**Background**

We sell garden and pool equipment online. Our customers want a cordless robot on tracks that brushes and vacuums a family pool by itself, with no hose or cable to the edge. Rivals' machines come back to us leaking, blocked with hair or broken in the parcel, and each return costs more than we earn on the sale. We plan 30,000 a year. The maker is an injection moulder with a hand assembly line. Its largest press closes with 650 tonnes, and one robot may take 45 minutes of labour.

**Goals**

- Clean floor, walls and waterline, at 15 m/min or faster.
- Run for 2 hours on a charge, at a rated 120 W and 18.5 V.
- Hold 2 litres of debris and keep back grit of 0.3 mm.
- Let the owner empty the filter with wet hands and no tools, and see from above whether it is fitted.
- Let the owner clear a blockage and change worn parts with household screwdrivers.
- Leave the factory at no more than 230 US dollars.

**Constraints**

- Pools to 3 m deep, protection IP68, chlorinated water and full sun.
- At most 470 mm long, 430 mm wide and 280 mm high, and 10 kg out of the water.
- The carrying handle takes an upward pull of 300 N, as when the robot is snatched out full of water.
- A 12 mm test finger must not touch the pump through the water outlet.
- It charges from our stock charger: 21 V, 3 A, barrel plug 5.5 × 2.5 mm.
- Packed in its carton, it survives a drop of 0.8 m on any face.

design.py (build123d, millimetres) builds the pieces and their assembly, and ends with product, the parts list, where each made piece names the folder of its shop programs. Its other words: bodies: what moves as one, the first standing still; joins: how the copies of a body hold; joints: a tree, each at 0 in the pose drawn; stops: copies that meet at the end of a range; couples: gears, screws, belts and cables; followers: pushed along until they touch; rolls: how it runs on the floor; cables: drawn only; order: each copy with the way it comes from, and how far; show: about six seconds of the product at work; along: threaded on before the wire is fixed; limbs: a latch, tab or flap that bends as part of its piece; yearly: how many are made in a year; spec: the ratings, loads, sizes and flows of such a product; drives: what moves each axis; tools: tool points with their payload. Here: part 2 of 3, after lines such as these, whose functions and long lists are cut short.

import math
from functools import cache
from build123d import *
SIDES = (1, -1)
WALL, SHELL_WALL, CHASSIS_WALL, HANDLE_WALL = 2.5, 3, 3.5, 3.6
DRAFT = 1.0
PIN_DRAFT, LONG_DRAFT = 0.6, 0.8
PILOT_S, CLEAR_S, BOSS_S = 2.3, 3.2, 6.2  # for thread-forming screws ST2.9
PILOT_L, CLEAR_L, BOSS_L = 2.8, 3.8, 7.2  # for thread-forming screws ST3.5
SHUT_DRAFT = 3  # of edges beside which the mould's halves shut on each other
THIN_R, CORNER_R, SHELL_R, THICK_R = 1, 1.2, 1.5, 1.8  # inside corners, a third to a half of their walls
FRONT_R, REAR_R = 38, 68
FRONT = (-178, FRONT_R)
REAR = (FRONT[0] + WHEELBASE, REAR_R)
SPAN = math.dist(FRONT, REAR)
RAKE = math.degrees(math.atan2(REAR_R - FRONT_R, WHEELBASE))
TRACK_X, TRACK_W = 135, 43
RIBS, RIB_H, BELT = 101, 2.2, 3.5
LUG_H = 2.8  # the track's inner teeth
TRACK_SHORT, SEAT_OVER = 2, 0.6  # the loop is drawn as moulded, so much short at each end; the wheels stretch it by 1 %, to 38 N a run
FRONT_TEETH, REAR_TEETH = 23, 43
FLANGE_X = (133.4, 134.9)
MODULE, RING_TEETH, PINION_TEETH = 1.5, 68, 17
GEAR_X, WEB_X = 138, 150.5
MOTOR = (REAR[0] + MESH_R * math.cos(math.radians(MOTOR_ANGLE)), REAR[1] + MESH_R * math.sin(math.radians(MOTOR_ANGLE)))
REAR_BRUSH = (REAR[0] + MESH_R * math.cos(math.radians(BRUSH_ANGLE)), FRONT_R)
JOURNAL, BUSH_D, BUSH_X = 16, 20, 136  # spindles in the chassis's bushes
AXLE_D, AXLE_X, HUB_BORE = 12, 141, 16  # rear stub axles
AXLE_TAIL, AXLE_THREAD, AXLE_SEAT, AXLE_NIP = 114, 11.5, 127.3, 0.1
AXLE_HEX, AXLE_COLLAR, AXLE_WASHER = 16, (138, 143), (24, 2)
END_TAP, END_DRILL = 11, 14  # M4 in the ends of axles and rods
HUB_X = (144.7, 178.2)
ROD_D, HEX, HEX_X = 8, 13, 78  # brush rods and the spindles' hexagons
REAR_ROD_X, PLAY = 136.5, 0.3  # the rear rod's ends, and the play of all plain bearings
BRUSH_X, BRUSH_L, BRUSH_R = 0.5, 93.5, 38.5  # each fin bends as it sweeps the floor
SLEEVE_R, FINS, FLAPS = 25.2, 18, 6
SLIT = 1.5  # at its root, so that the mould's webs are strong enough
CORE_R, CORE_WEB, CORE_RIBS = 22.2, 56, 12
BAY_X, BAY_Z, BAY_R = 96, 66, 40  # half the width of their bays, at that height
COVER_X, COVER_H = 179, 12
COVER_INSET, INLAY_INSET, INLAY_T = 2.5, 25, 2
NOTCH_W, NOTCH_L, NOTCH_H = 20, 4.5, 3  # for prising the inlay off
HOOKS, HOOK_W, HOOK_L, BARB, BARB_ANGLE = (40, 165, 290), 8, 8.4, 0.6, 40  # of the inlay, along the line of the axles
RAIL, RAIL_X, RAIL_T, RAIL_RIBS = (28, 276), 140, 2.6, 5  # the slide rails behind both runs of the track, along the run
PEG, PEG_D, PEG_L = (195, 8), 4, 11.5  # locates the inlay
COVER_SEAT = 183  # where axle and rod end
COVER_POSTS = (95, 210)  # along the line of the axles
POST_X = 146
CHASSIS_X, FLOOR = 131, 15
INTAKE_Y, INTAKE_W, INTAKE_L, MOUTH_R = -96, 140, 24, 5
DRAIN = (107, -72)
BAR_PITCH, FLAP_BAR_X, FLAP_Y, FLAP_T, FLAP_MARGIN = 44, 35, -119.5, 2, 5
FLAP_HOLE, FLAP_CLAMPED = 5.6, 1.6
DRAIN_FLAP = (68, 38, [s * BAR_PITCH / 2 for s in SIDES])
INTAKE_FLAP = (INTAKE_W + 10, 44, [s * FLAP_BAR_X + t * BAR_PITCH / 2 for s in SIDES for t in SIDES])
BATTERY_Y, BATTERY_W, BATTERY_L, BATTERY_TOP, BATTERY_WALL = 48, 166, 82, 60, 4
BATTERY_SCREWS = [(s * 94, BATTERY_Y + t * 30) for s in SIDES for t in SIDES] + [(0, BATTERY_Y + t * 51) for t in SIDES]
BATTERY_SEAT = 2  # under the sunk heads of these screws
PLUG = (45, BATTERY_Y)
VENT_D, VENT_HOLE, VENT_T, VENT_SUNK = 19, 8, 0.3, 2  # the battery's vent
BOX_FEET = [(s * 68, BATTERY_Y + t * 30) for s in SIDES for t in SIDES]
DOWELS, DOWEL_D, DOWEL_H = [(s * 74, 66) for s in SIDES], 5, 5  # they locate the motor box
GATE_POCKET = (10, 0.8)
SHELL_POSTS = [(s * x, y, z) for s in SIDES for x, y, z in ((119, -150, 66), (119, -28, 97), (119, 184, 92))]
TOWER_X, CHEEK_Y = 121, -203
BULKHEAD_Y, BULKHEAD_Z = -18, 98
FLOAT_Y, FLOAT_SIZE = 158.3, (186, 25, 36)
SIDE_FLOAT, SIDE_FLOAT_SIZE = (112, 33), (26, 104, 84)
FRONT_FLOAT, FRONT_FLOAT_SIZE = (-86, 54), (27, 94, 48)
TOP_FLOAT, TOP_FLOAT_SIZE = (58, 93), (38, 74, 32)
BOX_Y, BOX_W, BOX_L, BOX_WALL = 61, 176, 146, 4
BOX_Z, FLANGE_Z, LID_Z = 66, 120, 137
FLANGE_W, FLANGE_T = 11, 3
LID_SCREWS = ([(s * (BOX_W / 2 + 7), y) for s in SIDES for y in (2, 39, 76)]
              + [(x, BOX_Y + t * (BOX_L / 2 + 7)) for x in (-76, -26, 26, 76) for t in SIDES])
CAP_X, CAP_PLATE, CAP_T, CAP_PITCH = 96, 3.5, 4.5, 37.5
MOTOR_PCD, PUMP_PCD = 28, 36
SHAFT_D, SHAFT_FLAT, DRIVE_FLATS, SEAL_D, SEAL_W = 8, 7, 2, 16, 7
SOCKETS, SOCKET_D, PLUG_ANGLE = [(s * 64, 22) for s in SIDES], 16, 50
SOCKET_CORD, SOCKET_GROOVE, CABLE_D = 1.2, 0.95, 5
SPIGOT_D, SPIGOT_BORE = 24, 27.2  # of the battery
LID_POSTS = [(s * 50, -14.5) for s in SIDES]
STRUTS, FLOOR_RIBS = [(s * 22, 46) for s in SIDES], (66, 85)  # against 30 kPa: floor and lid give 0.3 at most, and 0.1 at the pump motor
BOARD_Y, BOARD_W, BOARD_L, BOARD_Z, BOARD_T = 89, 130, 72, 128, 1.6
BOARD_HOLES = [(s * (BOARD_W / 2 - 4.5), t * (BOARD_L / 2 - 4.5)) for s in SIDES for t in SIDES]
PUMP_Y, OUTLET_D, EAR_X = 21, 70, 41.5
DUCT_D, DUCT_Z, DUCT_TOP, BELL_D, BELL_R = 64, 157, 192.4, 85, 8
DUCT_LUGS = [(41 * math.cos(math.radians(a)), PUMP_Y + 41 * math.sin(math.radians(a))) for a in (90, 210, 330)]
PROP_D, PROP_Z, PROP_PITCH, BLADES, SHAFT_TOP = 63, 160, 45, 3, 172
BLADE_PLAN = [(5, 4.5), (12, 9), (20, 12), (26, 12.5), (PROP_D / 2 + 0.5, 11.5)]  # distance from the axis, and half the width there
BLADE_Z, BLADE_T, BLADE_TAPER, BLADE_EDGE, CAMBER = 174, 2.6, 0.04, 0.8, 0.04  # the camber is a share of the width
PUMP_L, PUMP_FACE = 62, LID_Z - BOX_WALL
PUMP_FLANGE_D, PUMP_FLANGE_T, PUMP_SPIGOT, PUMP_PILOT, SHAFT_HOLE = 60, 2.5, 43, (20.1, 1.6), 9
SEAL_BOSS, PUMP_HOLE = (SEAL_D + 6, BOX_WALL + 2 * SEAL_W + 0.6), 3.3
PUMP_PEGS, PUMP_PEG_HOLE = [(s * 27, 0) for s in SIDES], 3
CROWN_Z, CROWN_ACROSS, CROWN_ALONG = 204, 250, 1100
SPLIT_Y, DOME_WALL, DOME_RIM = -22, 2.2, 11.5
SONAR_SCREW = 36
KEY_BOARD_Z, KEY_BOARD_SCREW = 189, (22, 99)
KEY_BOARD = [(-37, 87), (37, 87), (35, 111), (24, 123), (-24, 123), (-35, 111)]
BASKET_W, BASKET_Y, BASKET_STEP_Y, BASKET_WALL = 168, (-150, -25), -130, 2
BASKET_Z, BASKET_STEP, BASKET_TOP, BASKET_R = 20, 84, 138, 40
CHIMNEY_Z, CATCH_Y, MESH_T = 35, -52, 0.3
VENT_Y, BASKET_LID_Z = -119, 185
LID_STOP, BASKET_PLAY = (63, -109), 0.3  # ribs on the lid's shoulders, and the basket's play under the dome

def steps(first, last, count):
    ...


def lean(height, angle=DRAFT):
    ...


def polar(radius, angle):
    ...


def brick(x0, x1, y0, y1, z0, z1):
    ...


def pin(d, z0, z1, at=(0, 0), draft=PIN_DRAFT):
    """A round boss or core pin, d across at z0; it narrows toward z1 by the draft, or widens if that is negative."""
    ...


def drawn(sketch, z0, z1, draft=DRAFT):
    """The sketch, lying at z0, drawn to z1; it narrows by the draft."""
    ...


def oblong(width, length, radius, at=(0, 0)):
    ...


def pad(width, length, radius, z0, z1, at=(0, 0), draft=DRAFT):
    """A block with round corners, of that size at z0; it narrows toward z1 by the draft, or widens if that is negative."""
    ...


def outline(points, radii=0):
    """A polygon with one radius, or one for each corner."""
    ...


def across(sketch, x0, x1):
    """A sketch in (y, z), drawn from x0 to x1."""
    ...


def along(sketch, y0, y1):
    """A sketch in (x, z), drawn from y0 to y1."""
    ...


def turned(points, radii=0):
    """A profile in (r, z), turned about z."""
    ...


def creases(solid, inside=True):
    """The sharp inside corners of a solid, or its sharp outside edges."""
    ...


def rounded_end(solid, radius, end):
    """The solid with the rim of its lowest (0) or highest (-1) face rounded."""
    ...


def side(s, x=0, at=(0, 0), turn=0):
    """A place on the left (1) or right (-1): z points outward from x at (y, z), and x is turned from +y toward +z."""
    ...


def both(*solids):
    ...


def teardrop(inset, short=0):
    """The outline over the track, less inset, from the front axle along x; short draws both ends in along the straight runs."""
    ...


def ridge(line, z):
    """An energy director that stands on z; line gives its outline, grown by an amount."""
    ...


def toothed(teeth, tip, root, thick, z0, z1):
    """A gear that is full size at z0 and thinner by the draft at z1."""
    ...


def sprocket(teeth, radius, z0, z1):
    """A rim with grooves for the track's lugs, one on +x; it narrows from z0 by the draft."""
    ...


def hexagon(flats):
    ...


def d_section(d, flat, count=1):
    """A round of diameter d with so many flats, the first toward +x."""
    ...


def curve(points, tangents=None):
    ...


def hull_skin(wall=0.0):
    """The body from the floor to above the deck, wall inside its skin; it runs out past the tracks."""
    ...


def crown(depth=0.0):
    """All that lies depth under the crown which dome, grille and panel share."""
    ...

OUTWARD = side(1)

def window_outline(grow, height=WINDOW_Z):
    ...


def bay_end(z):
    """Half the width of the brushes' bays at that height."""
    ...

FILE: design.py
def make_sensor_window():
    """Its face lies on z = 0; the flange and the sonar's bosses are behind it."""
    posts = [(s * SONAR_SCREW, 0) for s in SIDES]
    with BuildPart() as window:
        add(drawn(window_outline(0.05, 0), 3.8, 0))
        add(drawn(window_outline(1.5, 0), 3.8, 5.8, 0))
        add(drawn(window_outline(-2.2, 0), 5.8, 2.2), mode=Mode.SUBTRACT)
        add([pin(BOSS_S, 11, 2, at, -PIN_DRAFT) for at in posts])
        add([pin(PILOT_S, 11, 2.2, at) for at in posts], mode=Mode.SUBTRACT)
    return window.part



def keel(inset):
    """The chassis from the side, inset from its underside; the ends run out past the shell."""
    floor = FLOOR + inset
    with BuildSketch() as sketch:
        with BuildLine():
            ThreePointArc((-216 + inset, 30 + inset), (-206 + inset / 2, 19 + inset), (-195, floor))
            Line((-195, floor), (171, floor))
            ThreePointArc((171, floor), (192 - 0.8 * inset, 31 + 0.6 * inset), (207 - inset, 58 + inset / 3))
            Polyline((207 - inset, 58 + inset / 3), (207 - inset, 160 + inset), (-216 + inset, 160 + inset), (-216 + inset, 30 + inset))
        make_face()
    return sketch.sketch


def brush_bays(wall):
    """The rooms of the two brushes, grown by wall."""
    bays, r = [], BAY_R + wall
    for (y, z), way in ((FRONT, 1), (REAR_BRUSH, -1)):
        profile = outline([(y - way * 60, 0), (y + way * (r + 1), 0), (y + way * (r - 0.4), z + r), (y - way * 60, z + r)], [0, 0, r, 0])
        bay = across(profile, -110, 110).intersect(pad(2 * (bay_end(0) + wall), 600, 0, 0, 90, draft=SHUT_DRAFT))[0]
        bays.append(bay.fillet(THICK_R + wall, bay.edges().filter_by(GeomType.ELLIPSE)))
    return bays


def battery_bay(wall):
    bay = pad(BATTERY_W + 4 + 2 * wall, BATTERY_L + 4 + 2 * wall, 10 + wall, FLOOR - 1, BOX_Z - WALL + wall, (0, BATTERY_Y))
    return rounded_end(bay, CORNER_R + wall, -1)


def drain_screws():
    return [(s * (DRAIN[0] + 16), DRAIN[1] + t * BAR_PITCH / 2) for s in SIDES for t in SIDES]


def intake():
    """The slot in the floor; its mouth is rounded, so that the stream fills it."""
    slot = pad(INTAKE_W + 1, INTAKE_L + 1, 4, 5, CHIMNEY_Z - BASKET_WALL, (0, INTAKE_Y))
    slot = slot.fuse(pad(INTAKE_W + 3 * MOUTH_R, INTAKE_L + 3 * MOUTH_R, 0, 5, FLOOR, (0, INTAKE_Y), 0))
    return slot.fillet(MOUTH_R, creases(slot))


def chassis_underside():
    """What the lower half of the mould forms in the chassis."""
    cuts = [*brush_bays(0), battery_bay(0), intake()]
    for x, y, z in SHELL_POSTS:
        cuts += [pad(11, 9, 3, z - WALL, FLOOR - 1, (math.copysign(TOWER_X, x), y), -PIN_DRAFT), pin(CLEAR_L, z - 3, z, (x, y), 0)]
    cuts += [pin(PILOT_L, FLOOR, FLOOR + 12.5, at) for at in BATTERY_SCREWS] + [pin(PILOT_S, FLOOR, FLOOR + 10, at) for at in drain_screws()]
    cuts += [pin(CLEAR_L, 60, BOX_Z, at, 0) for at in BOX_FEET] + [pin(32, 60, BOX_Z, PLUG, 0)]
    cuts += [pad(18, 15, 2, FLOOR, FLOOR + CHASSIS_WALL, (s * (DRAIN[0] - 3), DRAIN[1] + 18 * k), 0) for s in SIDES for k in (-1, 0, 1)]
    return cuts


def cover_posts():
    return [(FRONT[0] + polar(distance, RAKE)[0], FRONT[1] + polar(distance, RAKE)[1]) for distance in COVER_POSTS]


def chassis_bores():
    """What the left slide forms through the chassis's walls."""
    bores = [pin(BUSH_D, BUSH_X, 126, at) for at in (FRONT, REAR_BRUSH, MOTOR)] + [pin(JOURNAL + 0.8, 126, BAY_X - 2, at) for at in (FRONT, REAR_BRUSH)]
    bores += [pin(AXLE_D + 0.4, AXLE_COLLAR[0], 126, REAR), drawn(hexagon(AXLE_HEX + 0.3), AXLE_X, AXLE_COLLAR[0]).moved(Pos(*REAR, 0))]
    bores += [pin(PILOT_L, POST_X, CHASSIS_X, at) for at in cover_posts()]
    return [bore.moved(OUTWARD) for bore in bores]


@cache
def make_chassis():
    with BuildPart() as chassis:
        add(across(keel(0), -CHASSIS_X, CHASSIS_X))
        room = across(keel(CHASSIS_WALL), -140, 140).intersect(pad(2 * CHASSIS_X - 8, 600, 0, FLOOR, 170, draft=-PIN_DRAFT))[0]
        add(room.cut(*brush_bays(CHASSIS_WALL), battery_bay(WALL)), mode=Mode.SUBTRACT)
        # intake collar, and the wall behind the basket
        add([pad(INTAKE_W + 5.6, INTAKE_L + 5.6, 6.3, FLOOR, CHIMNEY_Z - BASKET_WALL, (0, INTAKE_Y)),
             pad(BASKET_W + 12, 1.8, 0, BULKHEAD_Z, FLOOR + 1, (0, BULKHEAD_Y), -PIN_DRAFT)])
        fillet(creases(chassis.part).filter_by_position(Axis.Y, CHEEK_Y, 200), CORNER_R)
        # walls behind the notches in the cheeks keep unfiltered water out
        add([pad(CHASSIS_X - BAY_X - 4, 2, 0, 70, FLOOR + 5, (s * (CHASSIS_X + BAY_X) / 2, CHEEK_Y), -PIN_DRAFT) for s in SIDES])
        add(hull_skin(SHELL_WALL + 0.3), mode=Mode.INTERSECT)
        fillet(creases(chassis.part).filter_by_position(Axis.Y, CHEEK_Y, CHEEK_Y + 3).filter_by(lambda edge: edge.length > 20), CORNER_R)
        # posts under the shell, and screw bosses in the floor
        for x, y, z in SHELL_POSTS:
            add(pad(17, 14, 5, z, FLOOR, (math.copysign(TOWER_X, x), y), -PIN_DRAFT).intersect(across(keel(1), -140, 140)))
        add([pin(BOSS_L, FLOOR + 14.5, FLOOR + 1, at, -DRAFT) for at in BATTERY_SCREWS] + [pin(BOSS_S, FLOOR + 12, FLOOR + 1, at, -DRAFT) for at in drain_screws()])
        # ribs stiffen the floor and carry the basket
        add([pad(2 * CHASSIS_X - 4, 2, 0, FLOOR + 1, BASKET_Z, (0, y)) for y in (-122, -37)])
        add([pad(1.6, BATTERY_L + 13, 0, BOX_Z - 4, FLOOR + 1, (x, BATTERY_Y), -PIN_DRAFT) for x in (-54, -18, 18, 54)])
        # seats of the axles' washers, and the dowels of the motor box
        add(both(brick(AXLE_SEAT, CHASSIS_X - 1, REAR[0] - 13, REAR[0] + 13, 50, REAR[1] + 13)))
        add([solid for at in DOWELS for solid in (pin(DOWEL_D, BOX_Z, BOX_Z + DOWEL_H - 1, at), pin(DOWEL_D - 0.1, BOX_Z + DOWEL_H - 1, BOX_Z + DOWEL_H, at, 30))])
        # a pocket clears the stub of the box's sprue
        add(pin(GATE_POCKET[0], BOX_Z, BOX_Z - GATE_POCKET[1], (0, BOX_Y), 30), mode=Mode.SUBTRACT)
        # ribs of the wall behind the basket
        add([pad(1.1, 6, 0, BULKHEAD_Z - 4, FLOOR + 1, (x, BULKHEAD_Y - 3.3), -PIN_DRAFT) for x in (-74, -37, 0, 37, 74)])
        # bosses on the side walls: bushes, stub axle and side cover
        bosses = [pin(BUSH_D + 5.4, BUSH_X, CHASSIS_X, at, -DRAFT) for at in (FRONT, REAR_BRUSH, MOTOR)] + [pin(AXLE_HEX + 6, AXLE_X, CHASSIS_X, REAR, -DRAFT)]
        bosses += [pin(BOSS_L, POST_X, CHASSIS_X, at, -DRAFT) for at in cover_posts()]
        bosses += [pad(2.2, 40, 0, CHASSIS_X, AXLE_X - 3.5).moved(Pos(*REAR, 0) * Rot(0, 0, angle)) for angle in (0, 90)]
        add(both(*[boss.moved(OUTWARD) for boss in bosses]))
        add([*chassis_underside(), *both(*chassis_bores())], mode=Mode.SUBTRACT)
    return chassis.part


def make_flap_bar():
    """Its two collars take the screws' force, and leave the flap squeezed by a fifth."""
    screws = [(s * BAR_PITCH / 2, 0) for s in SIDES]
    with BuildPart() as bar:
        add([pad(BAR_PITCH + 22, 8, 2, 0, WALL, draft=2), *(pin(FLAP_HOLE - 0.1, 0, -FLAP_CLAMPED, at, 2) for at in screws)])
        with Locations(screws):
            Hole(CLEAR_S / 2)
    return bar.part


def flap_outline(width, length, screws):
    """A rubber flap that is clamped along y = 0."""
    with BuildSketch() as sketch:
        with Locations((0, length / 2 - FLAP_MARGIN)):
            RectangleRounded(width, length, 3)
        with Locations([(x, 0) for x in screws]):
            Circle(FLAP_HOLE / 2, mode=Mode.SUBTRACT)
    return sketch.sketch


def make_drain_flap():
    with BuildPart() as flap:
        extrude(flap_outline(*DRAIN_FLAP), amount=FLAP_T)
    return flap.part


def make_intake_flap():
    with BuildPart() as flap:
        extrude(flap_outline(*INTAKE_FLAP), amount=FLAP_T)
    return flap.part


def make_rear_float():
    with BuildPart() as block:
        Box(*FLOAT_SIZE)
    return block.part


def make_side_float():
    with BuildPart() as block:
        Box(*SIDE_FLOAT_SIZE)
    return block.part


def make_front_float():
    with BuildPart() as block:
        Box(*FRONT_FLOAT_SIZE)
    return block.part


def make_top_float():
    with BuildPart() as block:
        Box(*TOP_FLOAT_SIZE)
    return block.part


# Tracks, wheels and side covers. On all of them z is the distance from the robot's middle.

INLAY_SEAT = Pos(0, 0, COVER_X + COVER_H - INLAY_T)


def round_the_track(distance, inset):
    """The place at that distance along the moulded track's pitch line from the tail, inset from the ribs' tips; x points outward."""
    shift, angle = TRACK_SHORT * math.sin(math.radians(RAKE)), 90 + RAKE
    small, large, span = FRONT_R + shift, REAR_R - shift, SPAN - 2 * TRACK_SHORT
    front, rear, straight = small - RIB_H - BELT / 2, large - RIB_H - BELT / 2, span * math.cos(math.radians(RAKE))
    bend = rear * math.radians(angle)
    half = bend + straight + front * math.radians(180 - angle)
    way, s = (1, 2 * half * distance) if distance <= 0.5 else (-1, 2 * half * (1 - distance))
    run = min(max((s - bend) / straight, 0), 1)
    turn = way * (math.degrees(s / rear) if s < bend else angle + math.degrees(max(s - bend - straight, 0) / front))
    return Pos(TRACK_SHORT + span * (1 - run), 0) * Rot(0, 0, turn) * Pos(large + (small - large) * run - inset, 0)


@cache
def make_track():
    rib = outline([(0, -1.7), (0, 1.7), (-RIB_H - 0.4, 2.5), (-RIB_H - 0.4, -2.5)])
    lug = outline([(0.4, -2.4), (0.4, 2.4), (-LUG_H, 1.3), (-LUG_H, -1.3)])
    with BuildPart() as track:
        add(drawn(teardrop(RIB_H, TRACK_SHORT), TRACK_X, TRACK_X + TRACK_W, 0))
        add(drawn(teardrop(RIB_H + BELT, TRACK_SHORT), TRACK_X, TRACK_X + TRACK_W, 0), mode=Mode.SUBTRACT)
        add([drawn(rib, TRACK_X, TRACK_X + TRACK_W - 2, 0).moved(round_the_track((k + 0.5) / RIBS, 0)) for k in range(RIBS)])
        add([drawn(lug, TRACK_X, TRACK_X + TRACK_W, 0).moved(round_the_track(k / RIBS, RIB_H + BELT)) for k in range(RIBS)])
    return track.part


def wheel_rim(radius, teeth):
    """A toothed rim on a web. It is largest at the guide flange."""
    seat, end = radius - RIB_H - BELT + SEAT_OVER, TRACK_X + TRACK_W - 0.5
    inner = seat - LUG_H - 2.7
    with BuildPart() as rim:
        add([sprocket(teeth, seat, FLANGE_X[1], end), pin(2 * radius - 5, *FLANGE_X, draft=0)])
        add([pin(2 * inner - 0.8, WEB_X, FLANGE_X[0], draft=-PIN_DRAFT), pin(2 * inner - 1.2, WEB_X + WALL, end, draft=-DRAFT)], mode=Mode.SUBTRACT)
    return rim.part


def spokes(count, r0, r1, z0, z1, first=0):
    return [pad(r1 - r0, 2, 0, z0, z1, ((r0 + r1) / 2, 0), PIN_DRAFT).rotate(Axis.Z, first + 360 * k / count) for k in range(count)]


@cache
def make_rear_wheel():
    pitch = MODULE * RING_TEETH / 2
    with BuildPart() as wheel:
        add(wheel_rim(REAR_R, REAR_TEETH))
        # ring gear
        gaps = toothed(RING_TEETH, pitch + 1.3 * MODULE, pitch - 0.7 * MODULE, 0.4, GEAR_X + 0.5, WEB_X)
        add(pin(2 * pitch + 8.4, GEAR_X + 0.5, WEB_X, draft=-PIN_DRAFT).cut(gaps))
        add([pin(HUB_BORE + 6, WEB_X, end) for end in HUB_X])
        add(spokes(6, 9, 58.5, WEB_X + 1, 172))
        with BuildSketch(Plane.XY.offset(WEB_X)):
            with PolarLocations(18, 6, 30):  # the pinions' faces run on the solid web outside these windows
                Trapezoid(18, 10, 64, rotation=90)
            fillet(vertices(), 2)
        extrude(amount=WALL, mode=Mode.SUBTRACT)
        add([pin(HUB_BORE, HUB_X[0], HUB_X[0] + 7), pin(HUB_BORE, HUB_X[1], HUB_X[1] - 7), pin(HUB_BORE - 0.5, HUB_X[1], HUB_X[0])], mode=Mode.SUBTRACT)
    return wheel.part


def spindle():
    """The journal in the chassis's bush, and the hexagon that turns a brush."""
    shoulder = BRUSH_X + BRUSH_L + 0.4
    return [drawn(hexagon(HEX), shoulder, HEX_X, PIN_DRAFT), pin(JOURNAL, GEAR_X, shoulder, draft=LONG_DRAFT)]


@cache
def make_front_wheel():
    end = HUB_X[1]
    with BuildPart() as wheel:
        add(wheel_rim(FRONT_R, FRONT_TEETH))
        add([*spindle(), pin(JOURNAL, GEAR_X, WEB_X, draft=-PIN_DRAFT), pin(JOURNAL - 1, WEB_X, end)])
        add(spokes(6, 6, 28.6, WEB_X + 1, GEAR_X + 0.5) + spokes(6, 6, 28.6, WEB_X + 1, 172))
        pockets = creases(wheel.part).filter_by(lambda edge: math.hypot((edge @ 0.5).X, (edge @ 0.5).Y) < 28)
        fillet(pockets.filter_by_position(Axis.Z, GEAR_X + 1, 171), CORNER_R)
        add([pin(ROD_D + PLAY, WEB_X, z, draft=-LONG_DRAFT) for z in (end, HEX_X)], mode=Mode.SUBTRACT)
    return wheel.part


def pinion_head():
    """The rear wheel's web shuts it in."""
    pitch = MODULE * PINION_TEETH / 2
    gear = toothed(PINION_TEETH, pitch + MODULE, pitch - 1.25 * MODULE, -0.1, GEAR_X, WEB_X - 0.5)
    return gear.cut(pin(JOURNAL + 0.5, WEB_X, GEAR_X + WALL))


def make_brush_pinion():
    with BuildPart() as pinion:
        add([pinion_head(), *spindle()])
        add(pin(ROD_D + PLAY, REAR_ROD_X + 0.5, HEX_X, draft=-PIN_DRAFT), mode=Mode.SUBTRACT)
    return pinion.part


def make_drive_pinion():
    """It floats on the motor's shaft and in its bush, and so takes up 0.4 of offset between them."""
    mouth, floor = CAP_X + 15, CAP_X + 30.3
    with BuildPart() as pinion:
        add([pinion_head(), pin(JOURNAL - 0.2, GEAR_X, 127), pin(13.6, 127, mouth, draft=DRAFT)])
        add(pin(10.5, GEAR_X + 3, floor + 2.2, draft=DRAFT), mode=Mode.SUBTRACT)
        add([drawn(d_section(SHAFT_D + 0.5, SHAFT_FLAT + 0.5, DRIVE_FLATS), mouth, floor, PIN_DRAFT),
             pin(SHAFT_D + 1.4, mouth, mouth + 0.6, draft=45)], mode=Mode.SUBTRACT)
    return pinion.part


def flanged_bush(bore, outside, length, flange):
    """Its flange lies on z = 0 and is shut in by what turns on it; the sleeve below has twelve crush ribs."""
    with BuildPart() as bush:
        add([pin(outside + 0.08, 0, -length), pin(outside + 4, 0, flange, draft=0)])
        chamfer(bush.edges().group_by(Axis.Z)[0], 0.4)
        add([pad(outside + 0.25, 0.8, 0, 0, 1.5 - length, draft=PIN_DRAFT).rotate(Axis.Z, a) for a in range(0, 180, 30)])
        add([pin(bore, -length, flange, draft=-PIN_DRAFT), pin(bore + 1, flange, flange - 0.5, draft=45)], mode=Mode.SUBTRACT)
    return bush.part


def make_spindle_bush():
    return flanged_bush(JOURNAL + PLAY / 2, BUSH_D, 8, GEAR_X - BUSH_X - PLAY)


def make_wheel_bush():
    return flanged_bush(AXLE_D + PLAY, HUB_BORE, 7, 1.4)


def end_hole(z, way):
    """An M4 hole in a shaft's end; threads are drawn at the major diameter."""
    return [pin(4, z, z + way * END_TAP, draft=0), pin(3.3, z, z + way * END_DRILL, draft=0)]


def make_stub_axle():
    """Its hexagon lies in a pocket of the chassis. The nut draws the washer on to the steel shoulder, so the boss is only nipped."""
    with BuildPart() as axle:
        r, shoulder = AXLE_D / 2, AXLE_SEAT + AXLE_NIP
        add(turned([(0, AXLE_TAIL), (3.2, AXLE_TAIL), (4, AXLE_TAIL + 0.8), (4, shoulder), (r - 0.3, shoulder), (r, shoulder + 0.3),
                    (r, COVER_SEAT - 0.6), (r - 0.6, COVER_SEAT), (0, COVER_SEAT)]))
        add(drawn(hexagon(AXLE_HEX), *AXLE_COLLAR, 0))
        add(end_hole(COVER_SEAT, -1), mode=Mode.SUBTRACT)
    return axle.part


def make_front_rod():
    with BuildPart() as rod:
        Cylinder(ROD_D / 2, 2 * COVER_SEAT)
        chamfer(rod.edges().filter_by(GeomType.CIRCLE), 0.5)
        add(end_hole(COVER_SEAT, -1) + end_hole(-COVER_SEAT, 1), mode=Mode.SUBTRACT)
    return rod.part


def make_rear_rod():
    """It floats between the blind bores of the two brush pinions."""
    with BuildPart() as rod:
        Cylinder(ROD_D / 2, 2 * REAR_ROD_X)
        chamfer(rod.edges().filter_by(GeomType.CIRCLE), 0.5)
    return rod.part


def hook_places():
    """The outer faces of the inlay's hooks, on its underside; y points outward."""
    half = [(x, FRONT_R - INLAY_INSET + lean(x, RAKE) - 4) for x in HOOKS]
    return [Pos(x, s * y) * Rot(0, 0, 90 - 90 * s) for x, y in half for s in SIDES]


def inlay_holes():
    slots = [pad(HOOK_W + 1, 3.2, 0, 0, -HOOK_L, (0, -1.35)).moved(place) for place in hook_places()]
    return [solid.moved(INLAY_SEAT) for solid in (*slots, pin(PEG_D + 0.4, 0, -SHELL_WALL, PEG, DRAFT))]


def cover_counterbores():
    top = COVER_X + COVER_H
    return ([pin(8.8, COVER_SEAT + WALL, top, (x, 0), -DRAFT) for x in (0, SPAN)]
            + [pin(7.4, POST_X + WALL, top, (x, 0), -PIN_DRAFT) for x in COVER_POSTS])


def cover_body(wall):
    """The cover's rim rolls over into a shallow cone round the inlay."""
    rows = [(0, 0), (0.15, 3), (0.9, 5.4), (2.6, 7.2), (5.5, 8.4), (13, 10.4), (INLAY_INSET - COVER_INSET - 1, COVER_H)]
    if wall:
        rows = [(wall, -1), (wall + 0.1, 2.4), (wall + 0.7, 3.9), (wall + 3.4, 5.4), (13.5, 7.3), (INLAY_INSET - COVER_INSET - 1, COVER_H - INLAY_T - wall)]
    wires = [teardrop(COVER_INSET + inset).wire().moved(Pos(0, 0, COVER_X + z)) for inset, z in rows]
    return Solid.make_loft(wires, ruled=True)


def slide_rail():
    """The rail behind the upper run of the track, with a ramp at each end and ribs behind it. The lugs bear on it after 0.3 of sag."""
    (start, end), face, root = RAIL, FRONT_R - RIB_H - BELT - LUG_H - 0.3, COVER_X + 7.5
    line = [(start, face - 3), (start + 10, face), (end - 10, face), (end, face - 3)]
    rib = across(outline([(-1, root), (-14, root), (-2.6, RAIL_X + 3), (-1, RAIL_X + 3)]), -2, 2).intersect(pad(2, 40, 0, root, RAIL_X, draft=PIN_DRAFT))[0]
    ribs = [rib.moved(Rot(0, 0, RAKE) * Pos(x, face)) for x in steps(start + 26, end - 22, RAIL_RIBS - 1)]
    return drawn(outline(line + [(x, y - RAIL_T) for x, y in line[::-1]]), root, RAIL_X, PIN_DRAFT).rotate(Axis.Z, RAKE), ribs

@cache
def make_side_cover():
    top = COVER_X + COVER_H
    with BuildPart() as cover:
        add(cover_body(0))
        add([cover_body(SHELL_WALL), drawn(teardrop(INLAY_INSET - 0.2), top - INLAY_T, top, 0)], mode=Mode.SUBTRACT)
        # the notch at the wide end reaches under the inlay
        add(pad(2 * NOTCH_L, NOTCH_W, 2, top, top - NOTCH_H, (SPAN + REAR_R - INLAY_INSET, 0), 3), mode=Mode.SUBTRACT)
        rail, ribs = slide_rail()
        add([rail, rail.mirror(Plane.XZ)])
        roots = creases(cover.part).filter_by_position(Axis.Z, COVER_X + 4, COVER_X + 7).filter_by_position(Axis.X, 10, SPAN - 30)
        fillet(roots.filter_by(lambda edge: edge.length > 100), SHELL_R)
        add([*ribs, *(rib.mirror(Plane.XZ) for rib in ribs)])
        # sockets for rod and axle, posts on the chassis, a rib, and shafts for the inlay's hooks
        add([pin(d + 5, COVER_X + 0.9 - 1.4 * (d == ROD_D), top - 2, (x, 0), -DRAFT) for x, d in ((0, ROD_D), (SPAN, AXLE_D))])
        add([pin(11.4, POST_X, top - 2, (x, 0), -PIN_DRAFT) for x in COVER_POSTS])
        add([pad(SPAN - 10, 1.5, 0, top - 2, COVER_X + 3, (SPAN / 2, 0), PIN_DRAFT)])
        add([pad(HOOK_W + 4.4, 6.6, 1, -1, -HOOK_L, (0, -1.35)).moved(INLAY_SEAT * place) for place in hook_places()])
        add([pin(d, COVER_X - 1, COVER_SEAT, (x, 0), 0) for x, d in ((0, ROD_D + 2 * PLAY), (SPAN, AXLE_D + PLAY))], mode=Mode.SUBTRACT)
        add(cover_counterbores() + inlay_holes(), mode=Mode.SUBTRACT)
        add([pin(4.7, COVER_SEAT, top, (x, 0), 0) for x in (0, SPAN)] + [pin(CLEAR_L + 0.4, POST_X, POST_X + 3, (x, 0), 0) for x in COVER_POSTS], mode=Mode.SUBTRACT)
    return cover.part


def make_inlay():
    """It hides the cover's screws, and is prised off at the notch; each hook behind it cams out at about 30 N."""
    catch, tip = 0.1 - HOOK_L, BARB + 0.1
    crest = catch - tip / math.tan(math.radians(BARB_ANGLE))
    profile = outline([(-1.45, 0), (0, 0), (0, catch), (tip, crest), (tip, crest - 0.4), (-0.2, crest - 2), (-1.2, crest - 2)])
    hook = across(profile, -HOOK_W, HOOK_W).intersect(pad(HOOK_W, 8, 0, 0, -12))[0]
    with BuildPart() as inlay:
        extrude(teardrop(INLAY_INSET), amount=INLAY_T)
        add([pin(PEG_D, 0, -PEG_L, PEG, DRAFT), *(hook.moved(place) for place in hook_places())])
    return inlay.part


# Brushes: z runs from the robot's middle outward

def keyed_barrel(radius, key, z0, z1, draft):
    """A barrel with the six keys by which the core turns the sleeve."""
    return [pin(2 * radius, z0, z1, draft=draft), *(pad(2 * radius + 2, key, 0, z0, z1, draft=draft).rotate(Axis.Z, a) for a in (0, 60, 120))]


def core_pockets():
    """The six pockets between the ribs of a brush core."""
    with BuildSketch() as section:
        Circle(CORE_R - 2.7)
        Circle(6.4, mode=Mode.SUBTRACT)
        for angle in (0, 60, 120):
            Rectangle(2 * CORE_R, 1.2, angle, mode=Mode.SUBTRACT)
        fillet(section.vertices(), 2.2)
    return [rounded_end(drawn(face, CORE_RIBS, CORE_WEB - 1.25), CORNER_R, -1) for face in section.faces()]


def make_brush_core():
    with BuildPart() as core:
        for end in (0, BRUSH_L):
            add(keyed_barrel(CORE_R, 2.8, CORE_WEB, end, LONG_DRAFT))
        short = pin(2 * CORE_R - 5.3, CORE_RIBS, 0, draft=-DRAFT).cut(pin(12.2, 0, CORE_RIBS, draft=-DRAFT))
        long = pin(2 * CORE_R - 6, CORE_WEB + 1.25, BRUSH_L, draft=-LONG_DRAFT).cut(pin(18.6, BRUSH_L, CORE_WEB, draft=-LONG_DRAFT)).solid()
        add([short, *core_pockets(), long.fillet(CORNER_R, long.faces().sort_by(Axis.Z)[0].edges())], mode=Mode.SUBTRACT)
        add([drawn(hexagon(HEX + 0.25), BRUSH_L, CORE_WEB + 2, PIN_DRAFT),
             *(pin(ROD_D + PLAY, CORE_WEB / 4, z, draft=-LONG_DRAFT) for z in (0, CORE_WEB + 3))], mode=Mode.SUBTRACT)
    return core.part


@cache
def make_brush_sleeve():
    fin = outline([(SLEEVE_R - 0.5, -1), (BRUSH_R, -0.5), (BRUSH_R, 0.5), (SLEEVE_R - 0.5, 1)])
    slit = outline([(SLEEVE_R + 2, -SLIT / 2), (BRUSH_R + 1, -SLIT / 2 - 0.2), (BRUSH_R + 1, SLIT / 2 + 0.2), (SLEEVE_R + 2, SLIT / 2)])
    slits = [along(slit, -2, 2).moved(Pos(0, 0, z)) for z in steps(0, BRUSH_L, FLAPS)[1:-1]]
    with BuildPart() as sleeve:
        add(pin(2 * SLEEVE_R, 0, BRUSH_L, draft=0))
        with PolarLocations(0, FINS):
            add(drawn(fin, 0, BRUSH_L, 0).cut(*slits))
        add(keyed_barrel(CORE_R - 0.7, 2.8, 0, BRUSH_L, 0), mode=Mode.SUBTRACT)  # stretched on by 3 %
    return sleeve.part



def box_block(grow, z0, z1, draft=DRAFT):
    return pad(BOX_W + 2 * grow, BOX_L + 2 * grow, max(9 + grow, 2), z0, z1, (0, BOX_Y), draft)


def box_tub(wall):
    with BuildPart() as tub:
        add(box_block(-wall, FLANGE_Z, BOX_Z + wall))
        fillet(tub.edges().group_by(Axis.Z)[0], 7.5 - wall)
    return tub.part


def cap_screws():
    return [(s * CAP_PITCH / 2, t * CAP_PITCH / 2) for s in SIDES for t in SIDES]


def motor_port():
    """The bore for the left drive motor, which narrows until it pilots the gearhead within 0.15, and the pilot holes round it."""
    cuts = [pin(36.6, CAP_X, 82), pin(37.4, CAP_X, CAP_X - 1, draft=30), *(pin(PILOT_S, CAP_X, CAP_X - 8, at) for at in cap_screws())]
    return [cut.moved(side(1, 0, MOTOR)) for cut in cuts]


def gasket_groove():
    return box_block(2.3, FLANGE_Z - 2.3, FLANGE_Z, 0).cut(box_block(-1.5, FLANGE_Z - 3, FLANGE_Z + 1, 0))


def gussets(z0, z1, inner):
    """Ribs between the box's walls and its flange, which lies at z0."""
    rib = along(outline([(inner, z0), (FLANGE_W - 1, z0), (FLANGE_W - 1, z0 + (z1 - z0) / 12), (inner, z1)]), -2, 2)
    rib = rib.intersect(pad(60, 2, 0, z0, z1))[0]
    return ([rib.moved(Pos(x, BOX_Y + t * BOX_L / 2) * Rot(0, 0, 90 * t)) for x in (-63, -38, -13, 0, 13, 38, 63) for t in SIDES]
            + [rib.moved(Pos(s * BOX_W / 2, y) * Rot(0, 0, 90 - 90 * s)) for y in (14, 27, 51, 64) for s in SIDES])


def box_underside():
    """Pilot holes of the feet, a hole and a slot for the chassis's dowels, and the bore that the battery's spigot seals in."""
    bore, floor = DOWEL_D + 0.1, BOX_Z + DOWEL_H + 0.5
    return [*(pin(PILOT_L, BOX_Z, BOX_Z + 11.5, at) for at in BOX_FEET), pin(bore, BOX_Z, floor, DOWELS[0]), pad(bore + 1.5, bore, 2, BOX_Z, floor, DOWELS[1], PIN_DRAFT),
            pin(SPIGOT_BORE + 1.4, BOX_Z, BOX_Z + 1.5, PLUG, 30), pin(SPIGOT_BORE + 0.1, BOX_Z, BOX_Z + 5.2, PLUG, DRAFT), pin(SPIGOT_D + 0.4, BOX_Z, BOX_Z + 8, PLUG, 0)]


@cache
def make_motor_box():
    under = FLANGE_Z - 4
    with BuildPart() as box:
        add([box_tub(0), box_block(FLANGE_W, FLANGE_Z, under), *gussets(under, under - 14, -1.5)])
        add([pin(BOSS_S, under - 7, under, at, -DRAFT) for at in LID_SCREWS])
        port = [pin(45, CAP_X, 82, draft=-DRAFT), *(pin(BOSS_S, CAP_X, 83, at, -DRAFT) for at in cap_screws())]
        add(both(*[solid.moved(side(1, 0, MOTOR)) for solid in port]))
        add([box_tub(BOX_WALL), gasket_groove()], mode=Mode.SUBTRACT)
        add([pin(BOSS_L, BOX_Z + 14, BOX_Z + 1, at, -DRAFT) for at in BOX_FEET] + [pin(SPIGOT_BORE + 4.6, BOX_Z + 11, BOX_Z + 1, PLUG, -DRAFT)])
        add([pin(DOWEL_D + 5.6, BOX_Z + DOWEL_H + 3.5, BOX_Z + 1, at, -DRAFT) for at in DOWELS])
        # ribs across the floor, and two struts that the lid bears on under water
        add([pad(BOX_W - 10, 2.2, 0, BOX_Z + 13, BOX_Z + 2, (0, y), -DRAFT) for y in FLOOR_RIBS])
        add([pad(*size, 0, PUMP_FACE - 0.1, BOX_Z + 1, at, -PIN_DRAFT) for at in STRUTS for size in ((8, 1.8), (1.8, 8))])
        add([*both(*motor_port()), *box_underside(), pad(16.1, 8.6, 0, BOX_Z + 8, BOX_Z + 11, PLUG, 0)], mode=Mode.SUBTRACT)
        add([pin(PILOT_S, FLANGE_Z, under - 5.5, at) for at in LID_SCREWS], mode=Mode.SUBTRACT)
    return box.part


def pump_screws():
    return [(polar(PUMP_PCD / 2, a)[0], PUMP_Y + polar(PUMP_PCD / 2, a)[1]) for a in (45, 135, 225, 315)]


def lid_room():
    with BuildPart() as room:
        add(box_block(-5.5, FLANGE_Z - 2, LID_Z - BOX_WALL))
        fillet(room.edges().group_by(Axis.Z)[-1], 1.5)
    return room.part


@cache
def make_box_lid():
    top, ceiling, pump = FLANGE_Z + FLANGE_T, LID_Z - BOX_WALL, (0, PUMP_Y)
    posts = [(x, BOARD_Y + y) for x, y in BOARD_HOLES]
    with BuildPart() as lid:
        add(box_block(-2.5, top, LID_Z))
        fillet(lid.edges().group_by(Axis.Z)[-1], 4)
        # a fence keeps the slack of the cables from the propeller
        add([box_block(FLANGE_W, FLANGE_Z, top), pad(44, 2.4, 0, LID_Z, LID_Z + 15, (0, PUMP_Y + 51))])
        fillet(creases(lid.part), THIN_R)
        add([box_block(-BOX_WALL - 0.2, FLANGE_Z, FLANGE_Z - 2, 5), *gussets(top, top + 9, -4)])
        add([pin(BOSS_S, DUCT_Z, LID_Z, at, -DRAFT) for at in DUCT_LUGS])
        # two pegs take the pump's torque
        add([pin(PUMP_PEG_HOLE - 0.2, LID_Z, LID_Z + PUMP_FLANGE_T, (x, PUMP_Y + y), 3) for x, y in PUMP_PEGS])
        # two ribbed posts steady the deck
        cross = pad(8.2, 1.8, 0, 170, top, draft=-PIN_DRAFT).fuse(pad(1.8, 8.2, 0, 170, top, draft=-PIN_DRAFT))
        with Locations(LID_POSTS):
            add(cross.fillet(THIN_R, creases(cross)))
        add([pad(1.8, 5, 0, ceiling, top, (x, y + 4.5), -PIN_DRAFT) for x, y in LID_POSTS])
        add(lid_room(), mode=Mode.SUBTRACT)
        add([pin(BOSS_S, BOARD_Z, ceiling, at, -DRAFT) for at in posts])
        add([pin(PILOT_S, BOARD_Z, ceiling + 2, at) for at in posts] + [pin(PILOT_S, DUCT_Z, LID_Z, at) for at in DUCT_LUGS], mode=Mode.SUBTRACT)
        # seat of the pump flange, with the groove for its O-ring 43 x 2
        add([pin(PUMP_SPIGOT + 0.25, LID_Z, ceiling, pump, -DRAFT), pin(PUMP_SPIGOT + 5.8, LID_Z - 1.5, LID_Z, pump, 0)], mode=Mode.SUBTRACT)
        add([pin(SOCKET_D + 0.2, LID_Z, ceiling, at, -DRAFT) for at in SOCKETS], mode=Mode.SUBTRACT)
        add([pin(SOCKET_D + 3, LID_Z - SOCKET_GROOVE, LID_Z, at, 0) for at in SOCKETS], mode=Mode.SUBTRACT)  # for O-rings 16 x 1.2
        add([pin(CLEAR_S, FLANGE_Z, top, at, 0) for at in LID_SCREWS], mode=Mode.SUBTRACT)
    return lid.part


def make_pump_flange():
    """The pump motor is screwed to its face, z = 0, and sheds its heat through it into the pumped water. It holds both shaft seals 8 x 16 x 7."""
    (boss, mouth), (pilot, deep), rim, top = SEAL_BOSS, PUMP_PILOT, PUMP_FLANGE_D / 2, BOX_WALL + PUMP_FLANGE_T
    inside = [(SEAL_D / 2 + 0.4, mouth), (SEAL_D / 2, mouth - 0.6), (SEAL_D / 2, BOX_WALL), (SHAFT_HOLE / 2, BOX_WALL), (SHAFT_HOLE / 2, deep),
              (pilot / 2, deep), (pilot / 2, 0.3), (pilot / 2 + 0.3, 0)]
    outside = [(PUMP_SPIGOT / 2 - 0.5, 0), (PUMP_SPIGOT / 2, 0.5), (PUMP_SPIGOT / 2, BOX_WALL), (rim, BOX_WALL), (rim, top), (boss / 2, top),
               (boss / 2, mouth - 0.5), (boss / 2 - 0.5, mouth)]
    with BuildPart() as flange:
        add(turned(inside + outside))
        add([pin(PUMP_HOLE, 0, top, (x, y - PUMP_Y), 0) for x, y in pump_screws()] + [pin(PUMP_PEG_HOLE, 0, top, at, 0) for at in PUMP_PEGS], mode=Mode.SUBTRACT)
    return flange.part


def motor_screws():
    return [polar(MOTOR_PCD / 2, a) for a in (0, 90, 180, 270)]


def make_motor_cap():
    """It carries a drive motor and its shaft seal 8 x 16 x 7, and shuts the port with an O-ring 39 x 2."""
    top = CAP_T + SEAL_W + 0.5
    with BuildPart() as cap:
        add([pad(CAP_PITCH + 8.5, CAP_PITCH + 8.5, 4, 0, CAP_PLATE), pin(SEAL_D + 4.6, top, 1, draft=-DRAFT)])
        add([pin(22.1, 0, 2.1, draft=0), pin(9, 0, top, draft=0), pin(SEAL_D, top, CAP_T), pin(SEAL_D + 1, top, top - 0.5, draft=45)], mode=Mode.SUBTRACT)
        add(pin(44, 0, 1.5, draft=0).cut(pin(38.6, 0, 2, draft=0)), mode=Mode.SUBTRACT)
        add([pin(CLEAR_S, 0, CAP_T, at, -DRAFT) for at in motor_screws() + cap_screws()], mode=Mode.SUBTRACT)
    return cap.part


def make_duct():
    """Its bell mouth leads the water on to the tips of the blades."""
    r, rim = DUCT_D / 2, BELL_D / 2
    with BuildPart() as duct:
        add(turned([(r + 0.25, DUCT_Z), (r - 0.1, DUCT_TOP), (r + 1.9, DUCT_TOP), (r + 2.3, DUCT_Z + 2), (rim, DUCT_Z + 2), (rim, DUCT_Z)],
                   [BELL_R, 0, 0, BELL_R - 2]))
        for x, y in DUCT_LUGS:
            add(pin(9.4, DUCT_Z, DUCT_Z + WALL, (x, y - PUMP_Y), DRAFT))
            add(pin(CLEAR_S, DUCT_Z, DUCT_Z + 3, (x, y - PUMP_Y), 0), mode=Mode.SUBTRACT)
    return duct.part


def blade_slant(x):
    return math.hypot(1, PROP_PITCH / (2 * math.pi * x))


def blade_height(x, y, half):
    """The middle of a blade: a screw of constant pitch, cambered across its width. Turned about +z, it blows upward."""
    return BLADE_Z - PROP_PITCH * math.atan2(y, x) / (2 * math.pi) - 2 * half * CAMBER * blade_slant(x) ** 2 * (1 - (y / half) ** 2)


def blade_section(x, half):
    """Thickest in the middle, with a land at each edge."""
    swell = (BLADE_T - BLADE_TAPER * x) * blade_slant(x) - BLADE_EDGE
    face, back = ([Vector(x, y, blade_height(x, y, half) + s * (BLADE_EDGE + swell * (1 - (y / half) ** 2)) / 2) for y in steps(-s * half, s * half, 4)]
                  for s in SIDES)
    return Wire([curve(face), Edge.make_line(face[-1], back[0]), curve(back), Edge.make_line(back[-1], face[0])])


def make_propeller():
    top = PROP_Z + 20
    sections = [blade_section(x, half) for x, half in BLADE_PLAN]
    with BuildPart() as propeller:
        with PolarLocations(0, BLADES):
            add(Solid.make_loft(sections).intersect(pin(PROP_D, PROP_Z, top, draft=0))[0])
        add([pin(14.4, BLADE_Z, end) for end in (PROP_Z, top)])
        add([drawn(d_section(SHAFT_D + 0.28, SHAFT_FLAT + 0.28), PROP_Z, SHAFT_TOP, PIN_DRAFT), pin(3.3, SHAFT_TOP, top, draft=0),
             pin(8, SHAFT_TOP + 3, top, draft=-DRAFT), pin(SHAFT_D + 1.2, PROP_Z, PROP_Z + 0.6, draft=45)], mode=Mode.SUBTRACT)
    return propeller.part


def battery_room():
    return pad(BATTERY_W - 2 * BATTERY_WALL, BATTERY_L - 2 * BATTERY_WALL, 4, FLOOR, BATTERY_TOP - BATTERY_WALL, (0, BATTERY_Y))


def battery_seam(grow):
    """The middle of the case's rim, grown."""
    return oblong(BATTERY_W - BATTERY_WALL + 2 * grow, BATTERY_L - BATTERY_WALL + 2 * grow, 6 + grow, (0, BATTERY_Y))


def seam_band(width):
    """The tongue of the welded seam, or its groove."""
    return drawn(battery_seam(width / 2), FLOOR, FLOOR + 1.5, 0).cut(drawn(battery_seam(-width / 2), FLOOR, FLOOR + 2, 0))


def make_battery_case():
    """Its spigot plugs into the motor box; an O-ring 24 x 2 round it, squeezed by a fifth, keeps the contacts dry."""
    with BuildPart() as case:
        add(pad(BATTERY_W, BATTERY_L, 8, FLOOR, BATTERY_TOP, (0, BATTERY_Y)))
        fillet(case.edges().group_by(Axis.Z)[-1], 1.5 * BATTERY_WALL)
        add(pin(SPIGOT_BORE - 0.1, BATTERY_TOP, BOX_Z + 2, PLUG, DRAFT))
        fillet(creases(case.part), THICK_R)
        add(pin(SPIGOT_D + 0.05, BOX_Z + 2, BOX_Z + 7.3, PLUG, LONG_DRAFT))
        add([rounded_end(battery_room(), BATTERY_WALL / 2, -1), pin(20.5, BATTERY_TOP - 5, BOX_Z + 1.5, PLUG, DRAFT), pin(19.5, BOX_Z + 4, BOX_Z + 8, PLUG, -DRAFT),
             pad(16.1, 8.6, 0, BOX_Z, BOX_Z + 4, PLUG, 0), seam_band(1.6)], mode=Mode.SUBTRACT)
    return case.part


def make_battery_base():
    """Its tongue carries the energy director into the case's groove, whose play takes the melt. The vent lies in a recess underneath."""
    under, middle = FLOOR - BATTERY_WALL, (0, BATTERY_Y)
    with BuildPart() as base:
        add(pad(BATTERY_W + 34, BATTERY_L + 32, 12, FLOOR, under, middle))
        add([seam_band(1.3), ridge(battery_seam, FLOOR + 1.5)])
        add([pin(VENT_D + 1.5, under, under + VENT_SUNK, middle, 5), pin(VENT_HOLE, under, FLOOR, middle, 0)], mode=Mode.SUBTRACT)
        add([pin(CLEAR_L + 0.4, under, FLOOR, at, 0) for at in BATTERY_SCREWS], mode=Mode.SUBTRACT)
        add([pin(7.8, under, FLOOR - BATTERY_SEAT, at, 3) for at in BATTERY_SCREWS], mode=Mode.SUBTRACT)
    return base.part


def make_main_board():
    with BuildPart() as board:
        add(pad(BOARD_W, BOARD_L, 0, 0, BOARD_T, draft=0))
        add([pin(CLEAR_S, 0, BOARD_T, at, 0) for at in BOARD_HOLES], mode=Mode.SUBTRACT)
    return board.part


def make_key_board():
    with BuildPart() as board:
        add(drawn(outline(KEY_BOARD), 0, BOARD_T, 0))
        add([pin(CLEAR_S, 0, BOARD_T, (s * KEY_BOARD_SCREW[0], KEY_BOARD_SCREW[1]), 0) for s in SIDES], mode=Mode.SUBTRACT)
    return board.part


# Filter basket

def basket_outline(grow, front=BASKET_Y[0], radius=BASKET_R):
    x, y0, y1 = BASKET_W / 2 + grow, front - grow, BASKET_Y[1] + grow
    return outline([(-x, y0), (x, y0), (x, y1), (-x, y1)], [radius + grow] * 2 + [max(7 + grow, 1)] * 2)


def basket_body(wall):
    top = BASKET_TOP + wall
    return drawn(basket_outline(-wall), top, BASKET_STEP + wall).fuse(drawn(basket_outline(-wall, BASKET_STEP_Y, 16), top, BASKET_Z + wall))


def basket_walls():
    """The walls that have windows: for each, the place of its inner face (z outward, y up from the rim), its windows and its mesh."""
    def wall(x, y, angle):
        return Pos(x, y, BASKET_TOP) * Rot(0, 0, angle) * Rot(90 + DRAFT, 0, 0) * Pos(0, 0, -BASKET_WALL - lean(BASKET_WALL))

    flank = lambda s: (wall(s * BASKET_W / 2, -74, 90 * s), [(s * -12, -28, 38, 40), (s * -12, -74, 38, 38)], (s * -12, -50.5, 46, 93))
    return {"rear": (wall(0, BASKET_Y[1], 180), [(x, y, 30, 46) for x in (-55.5, -18.5, 18.5, 55.5) for y in (-31, -85)], (0, -58, 149, 108)),
            "upper": (wall(0, BASKET_Y[0], 0), [(x, -27, 34, 38) for x in (-21, 21)], (0, -27, 84, 46)),
            "lower": (wall(0, BASKET_STEP_Y, 0), [(x, -75, 26, 30) for x in (-49.5, -16.5, 16.5, 49.5)], (0, -75, 133, 38)),
            "left": flank(1), "right": flank(-1)}


def basket_windows(name, reach=3):
    place, windows, _ = basket_walls()[name]
    return [pad(w, h, 3, -0.5, reach, (x, y), -4).moved(place) for x, y, w, h in windows]


def mesh_place(name):
    """A sheet of mesh lies flush in the inner face of its wall."""
    place, _, (x, y, _, _) = basket_walls()[name]
    return place * Pos(x, y)


def mesh_sheet(name, proud=0):
    return pad(*basket_walls()[name][2][2:], 2, -proud, MESH_T, draft=0)


def chimney(wall):
    """The hollow in the basket's floor that the chassis's intake collar enters."""
    y0, y1 = BASKET_STEP_Y + 5 - 4 * wall, INTAKE_Y + INTAKE_L / 2 + 3.4 + wall
    return pad(INTAKE_W + 7 + 2 * wall, y1 - y0, 4 + wall, BASKET_Z, CHIMNEY_Z - BASKET_WALL + wall, (0, (y0 + y1) / 2))


def catch_band():
    """The width of the lid's catches, right across the basket."""
    return pad(400, 23, 0, BASKET_TOP, 109, (0, CATCH_Y), SHUT_DRAFT).fuse(pad(400, 23, 0, BASKET_TOP, 169, (0, CATCH_Y)))


def catch_window():
    return brick(BASKET_W / 2 + 1.5, BASKET_W / 2 + 6, CATCH_Y - 5.5, CATCH_Y + 5.5, BASKET_TOP - 5, BASKET_TOP - 1.8)


@cache
def make_basket():
    x = BASKET_W / 2
    with BuildPart() as basket:
        add(basket_body(0))
        add(basket_body(BASKET_WALL).cut(chimney(BASKET_WALL)), mode=Mode.SUBTRACT)
        add([chimney(0), pad(INTAKE_W, INTAKE_L, 4, CHIMNEY_Z - 3, CHIMNEY_Z, (0, INTAKE_Y), 0)], mode=Mode.SUBTRACT)
        add([pin(BOSS_S, CHIMNEY_Z - 11.5, CHIMNEY_Z - 1, (k, FLAP_Y), -DRAFT) for k in INTAKE_FLAP[2]])
        add([pin(PILOT_S, CHIMNEY_Z, CHIMNEY_Z - 10, (k, FLAP_Y)) for k in INTAKE_FLAP[2]], mode=Mode.SUBTRACT)
        # two spring catches hold the lid
        catch = outline([(x - 1.5, 110), (x + 5.4, 112.5), (x + 4.7, 168), (x + 3.3, 168), (x + 2.6, 115),
                         (x + 0.45, 115), (x + 0.05, BASKET_TOP), (x - 1.5, BASKET_TOP)])
        add(both(along(catch, CATCH_Y - 13, CATCH_Y + 13).intersect(catch_band())[0]))
        add([*both(catch_window()), *(window for name in basket_walls() for window in basket_windows(name))], mode=Mode.SUBTRACT)
        # the frame is moulded over the mesh
        add([mesh_sheet(name, 0.1).moved(mesh_place(name)) for name in basket_walls()], mode=Mode.SUBTRACT)
    return basket.part


def mesh(name):
    with BuildPart() as sheet:
        add(mesh_sheet(name))
    return sheet.part


def make_rear_mesh():
    return mesh("rear")


def make_upper_mesh():
    return mesh("upper")


def make_lower_mesh():
    return mesh("lower")


def make_side_mesh():
    return mesh("left")


def basket_lid_body(wall):
    """A hood with a finger hollow on each side of a spine."""
    x, (y0, y1) = BASKET_W / 2, BASKET_Y
    top = outline([(-x + 9 + wall, y0 + 15 + wall), (x - 9 - wall, y0 + 15 + wall), (x - 9 - wall, y1 - 6 - wall), (-x + 9 + wall, y1 - 6 - wall)],
                  [46 - wall] * 2 + [10 - wall] * 2)
    hood = Solid.make_loft([basket_outline(-wall).wire().moved(Pos(0, 0, BASKET_TOP)), top.wire().moved(Pos(0, 0, BASKET_LID_Z - wall))], ruled=True)
    hood = hood.cut(*both(rounded_end(pad(100 + 2 * wall, 56 + 2 * wall, 8 + wall, 166 - wall, 195, (58, -69), -3), THIN_R + wall, 0))).solid()
    return hood.fillet(THIN_R + 2 - wall, creases(hood, inside=False).filter_by_position(Axis.Z, BASKET_TOP + 1, 200))


def vent_holes():
    """Six pinholes let the air out as the robot sinks, in 5 s; at 2 kPa over the mesh they pass a five-hundredth of the flow."""
    return [pin(1.3, BASKET_LID_Z - 3, BASKET_LID_Z + 1, (x, VENT_Y + y), 0) for x, y in (polar(8, a) for a in range(0, 360, 60))]


@cache
def make_basket_lid():
    skirt, x = BASKET_TOP - 4.5, BASKET_W / 2
    with BuildPart() as lid:
        add([basket_lid_body(0), drawn(basket_outline(2.3), skirt, BASKET_TOP + 2)])
        fillet(creases(lid.part), THIN_R)
        add([pad(1.4, 10, 0, BASKET_TOP + 1, BASKET_TOP + 16, (k, BASKET_Y[0] + 4)) for k in steps(-35, 35, 5)])
        add([basket_lid_body(2), drawn(basket_outline(0.35), skirt, BASKET_TOP)], mode=Mode.SUBTRACT)
        barb = outline([(x + 2, skirt), (x + 2.8, skirt), (x + 4.1, skirt + 1.9), (x + 4.1, skirt + 2.5), (x + 2, skirt + 2.5)])
        add(both(along(barb, CATCH_Y - 5, CATCH_Y + 5)))
        add(pin(27, BASKET_LID_Z, BASKET_LID_Z + 2, (0, VENT_Y), 5).cut(pin(24, BASKET_LID_Z, BASKET_LID_Z + 3, (0, VENT_Y), -5)))
        add([pad(25, 1.3, 0, BASKET_LID_Z, BASKET_LID_Z + 1.6, draft=3).moved(Pos(0, VENT_Y) * Rot(0, 0, a)) for a in (30, 90, 150)])
        # two ribs ahead of the intake bear on the dome, so that the stream can't lift the basket off its collar
        add(both(pad(1.4, 12, 0, BASKET_LID_Z - 1, CROWN_Z, LID_STOP).intersect(crown(DOME_WALL + BASKET_PLAY))[0]))
        add(vent_holes(), mode=Mode.SUBTRACT)
    return lid.part


# Bought parts

def pan_screw(d, length, head, high, point):
    with BuildPart() as screw:
        tip = [(0.1 * d, -length), (d / 2, 0.8 * d - length)] if point else [(0.39 * d, -length), (d / 2, 0.12 * d - length)]
        add(turned([(0, -length), *tip, (d / 2, 0), (head / 2, 0), (head / 2, 0.55 * high), (0.32 * head, high), (0, high)]))
        add([pad(0.52 * head, 0.13 * head, 0, high, 0.4 * high, draft=0).rotate(Axis.Z, a) for a in (0, 90)], mode=Mode.SUBTRACT)
    return screw.part


def make_small_screw():
    return pan_screw(2.9, 9.5, 5.5, 2.4, True)


def make_short_screw():
    return pan_screw(2.9, 8, 5.5, 2.4, True)


def make_flap_screw():
    return pan_screw(2.9, 13, 5.5, 2.4, True)


def make_long_screw():
    return pan_screw(2.9, 16, 5.5, 2.4, True)


def make_large_screw():
    return pan_screw(3.5, 13, 6.6, 2.9, True)


def make_propeller_screw():
    return pan_screw(3, 8, 5.6, 2.4, False)


def make_sealing_screw():
    """The O-ring in the groove under its head is not drawn."""
    return pan_screw(3, 8, 6.4, 2.6, False)


def make_pump_screw():
    return pan_screw(3, 12, 6.4, 2.6, False)


def make_axle_screw():
    return pan_screw(4, 10, 8, 3.1, False)


def ring(bore, outside, height):
    with BuildPart() as part:
        add(pin(outside, 0, height, draft=0).cut(pin(bore, 0, height, draft=0)))
    return part.part


def make_axle_washer():
    return ring(8.4, *AXLE_WASHER)


def make_axle_nut():
    with BuildPart() as nut:
        add([drawn(hexagon(13), 0, 6.8, 0), pin(12.2, 6.8, 9.2, draft=20)])
        add(pin(8, 0, 10, draft=0), mode=Mode.SUBTRACT)
    return nut.part


def make_latch_pin():
    """The end that goes in last is knurled."""
    with BuildPart() as dowel:
        add(pin(3, 0, 36, draft=0))
        chamfer(dowel.edges().filter_by(GeomType.CIRCLE), 0.3)
        add([pad(3.2, 0.25, 0, 33.4, 35.6, draft=0).rotate(Axis.Z, a) for a in range(0, 180, 30)])
    return dowel.part


def o_ring(bore, cord):
    with BuildPart() as part:
        Torus((bore + cord) / 2, cord / 2)
    return part.part


def make_port_ring():
    return o_ring(39, 2)


def make_pump_ring():
    return o_ring(PUMP_SPIGOT, 2)


def make_battery_vent():
    """The water presses it on to its seat; gas from a failing cell blows it off."""
    with BuildPart() as vent:
        add(pin(VENT_D, 0, VENT_T, draft=0))
    return vent.part


def make_battery_ring():
    return o_ring(SPIGOT_D, 2)


def make_lid_gasket():
    """A 3 mm cord, as it lies in its groove."""
    with BuildPart() as gasket:
        path = oblong(BOX_W + 0.8, BOX_L + 0.8, 9.4).wire()
        with BuildSketch(Plane(path @ 0, z_dir=path % 0)):
            Circle(1.5)
        sweep(path=path)
    return gasket.part


def make_shaft_seal():
    with BuildPart() as seal:
        r, lip = SEAL_D / 2, SHAFT_D / 2
        add(turned([(lip + 0.8, 0), (r, 0), (r, SEAL_W), (r - 1.2, SEAL_W), (r - 1.2, 1.5), (lip + 1.8, 1.5), (lip + 1.6, 5.5), (lip + 0.5, 5.5),
                    (lip - 0.1, 4.5), (lip + 0.6, 3), (lip - 0.1, 1.2)]))
    return seal.part


def make_drive_motor():
    """Gearhead, motor and Hall encoder behind the mounting face, z = 0."""
    with BuildPart() as motor:
        add(turned([(0, -93), (15, -93), (15, -84), (17, -83), (17.9, -82), (17.9, -33), (18, -33), (18, 0), (11, 0), (11, 2), (4.05, 2), (4.05, -10), (0, -10)]))
        add(brick(-16.5, -13, -6, 6, -92, -85))
        add([pin(3, 0, -7, at, 0) for at in motor_screws()], mode=Mode.SUBTRACT)
    return motor.part


def make_drive_shaft():
    with BuildPart() as shaft:
        add(turned([(0, -9.9), (4, -9.9), (4, 29.4), (3.4, 30), (0, 30)]))
        with PolarLocations(0, DRIVE_FLATS):
            add(brick(SHAFT_FLAT - SHAFT_D / 2, 5, -5, 5, 14, 31), mode=Mode.SUBTRACT)
    return shaft.part


def make_pump_stator():
    """The pump motor's case with its winding and two ball bearings, behind the mounting face, z = 0."""
    with BuildPart() as stator:
        add(turned([(0, -PUMP_L), (24, -PUMP_L), (26, 2 - PUMP_L), (26, -1), (25, 0), (10, 0), (10, 1.5), (4.05, 1.5), (4.05, -10), (13.5, -10),
                    (13.5, 10 - PUMP_L), (4.05, 10 - PUMP_L), (4.05, 2 - PUMP_L), (0, 2 - PUMP_L)]))
        add([pin(3, 0, -8, (x, y - PUMP_Y), 0) for x, y in pump_screws()], mode=Mode.SUBTRACT)
    return stator.part


def make_pump_rotor():
    top = SHAFT_TOP - LID_Z + BOX_WALL
    with BuildPart() as rotor:
        add(turned([(0, 2.2 - PUMP_L), (4, 2.2 - PUMP_L), (4, 10.2 - PUMP_L), (13, 10.2 - PUMP_L), (13, -10.2), (4, -10.2), (4, top - 0.6), (3.4, top), (0, top)]))
        add([brick(SHAFT_FLAT - SHAFT_D / 2, 5, -5, 5, top - 13, top), pin(3, top, top - 9, draft=0)], mode=Mode.SUBTRACT)
    return rotor.part


def make_cell_pack():
    """Fifteen cells 18650 in two nested rows, with nickel strips at their ends and the protection board on top."""
    places = [(18.3 * (k - 3.5), 9.2) for k in range(8)] + [(18.3 * (k - 3), 25) for k in range(7)]
    with BuildPart() as pack:
        add([pin(18.4, -32.5, 32.5, at, 0).moved(Plane.XZ.location) for at in places])
        add([brick(-66, 66, t * 32.5, t * 32.9, 5, 29) for t in SIDES] + [brick(-60, 20, -16, 16, 33.8, 38)])
    return pack.part
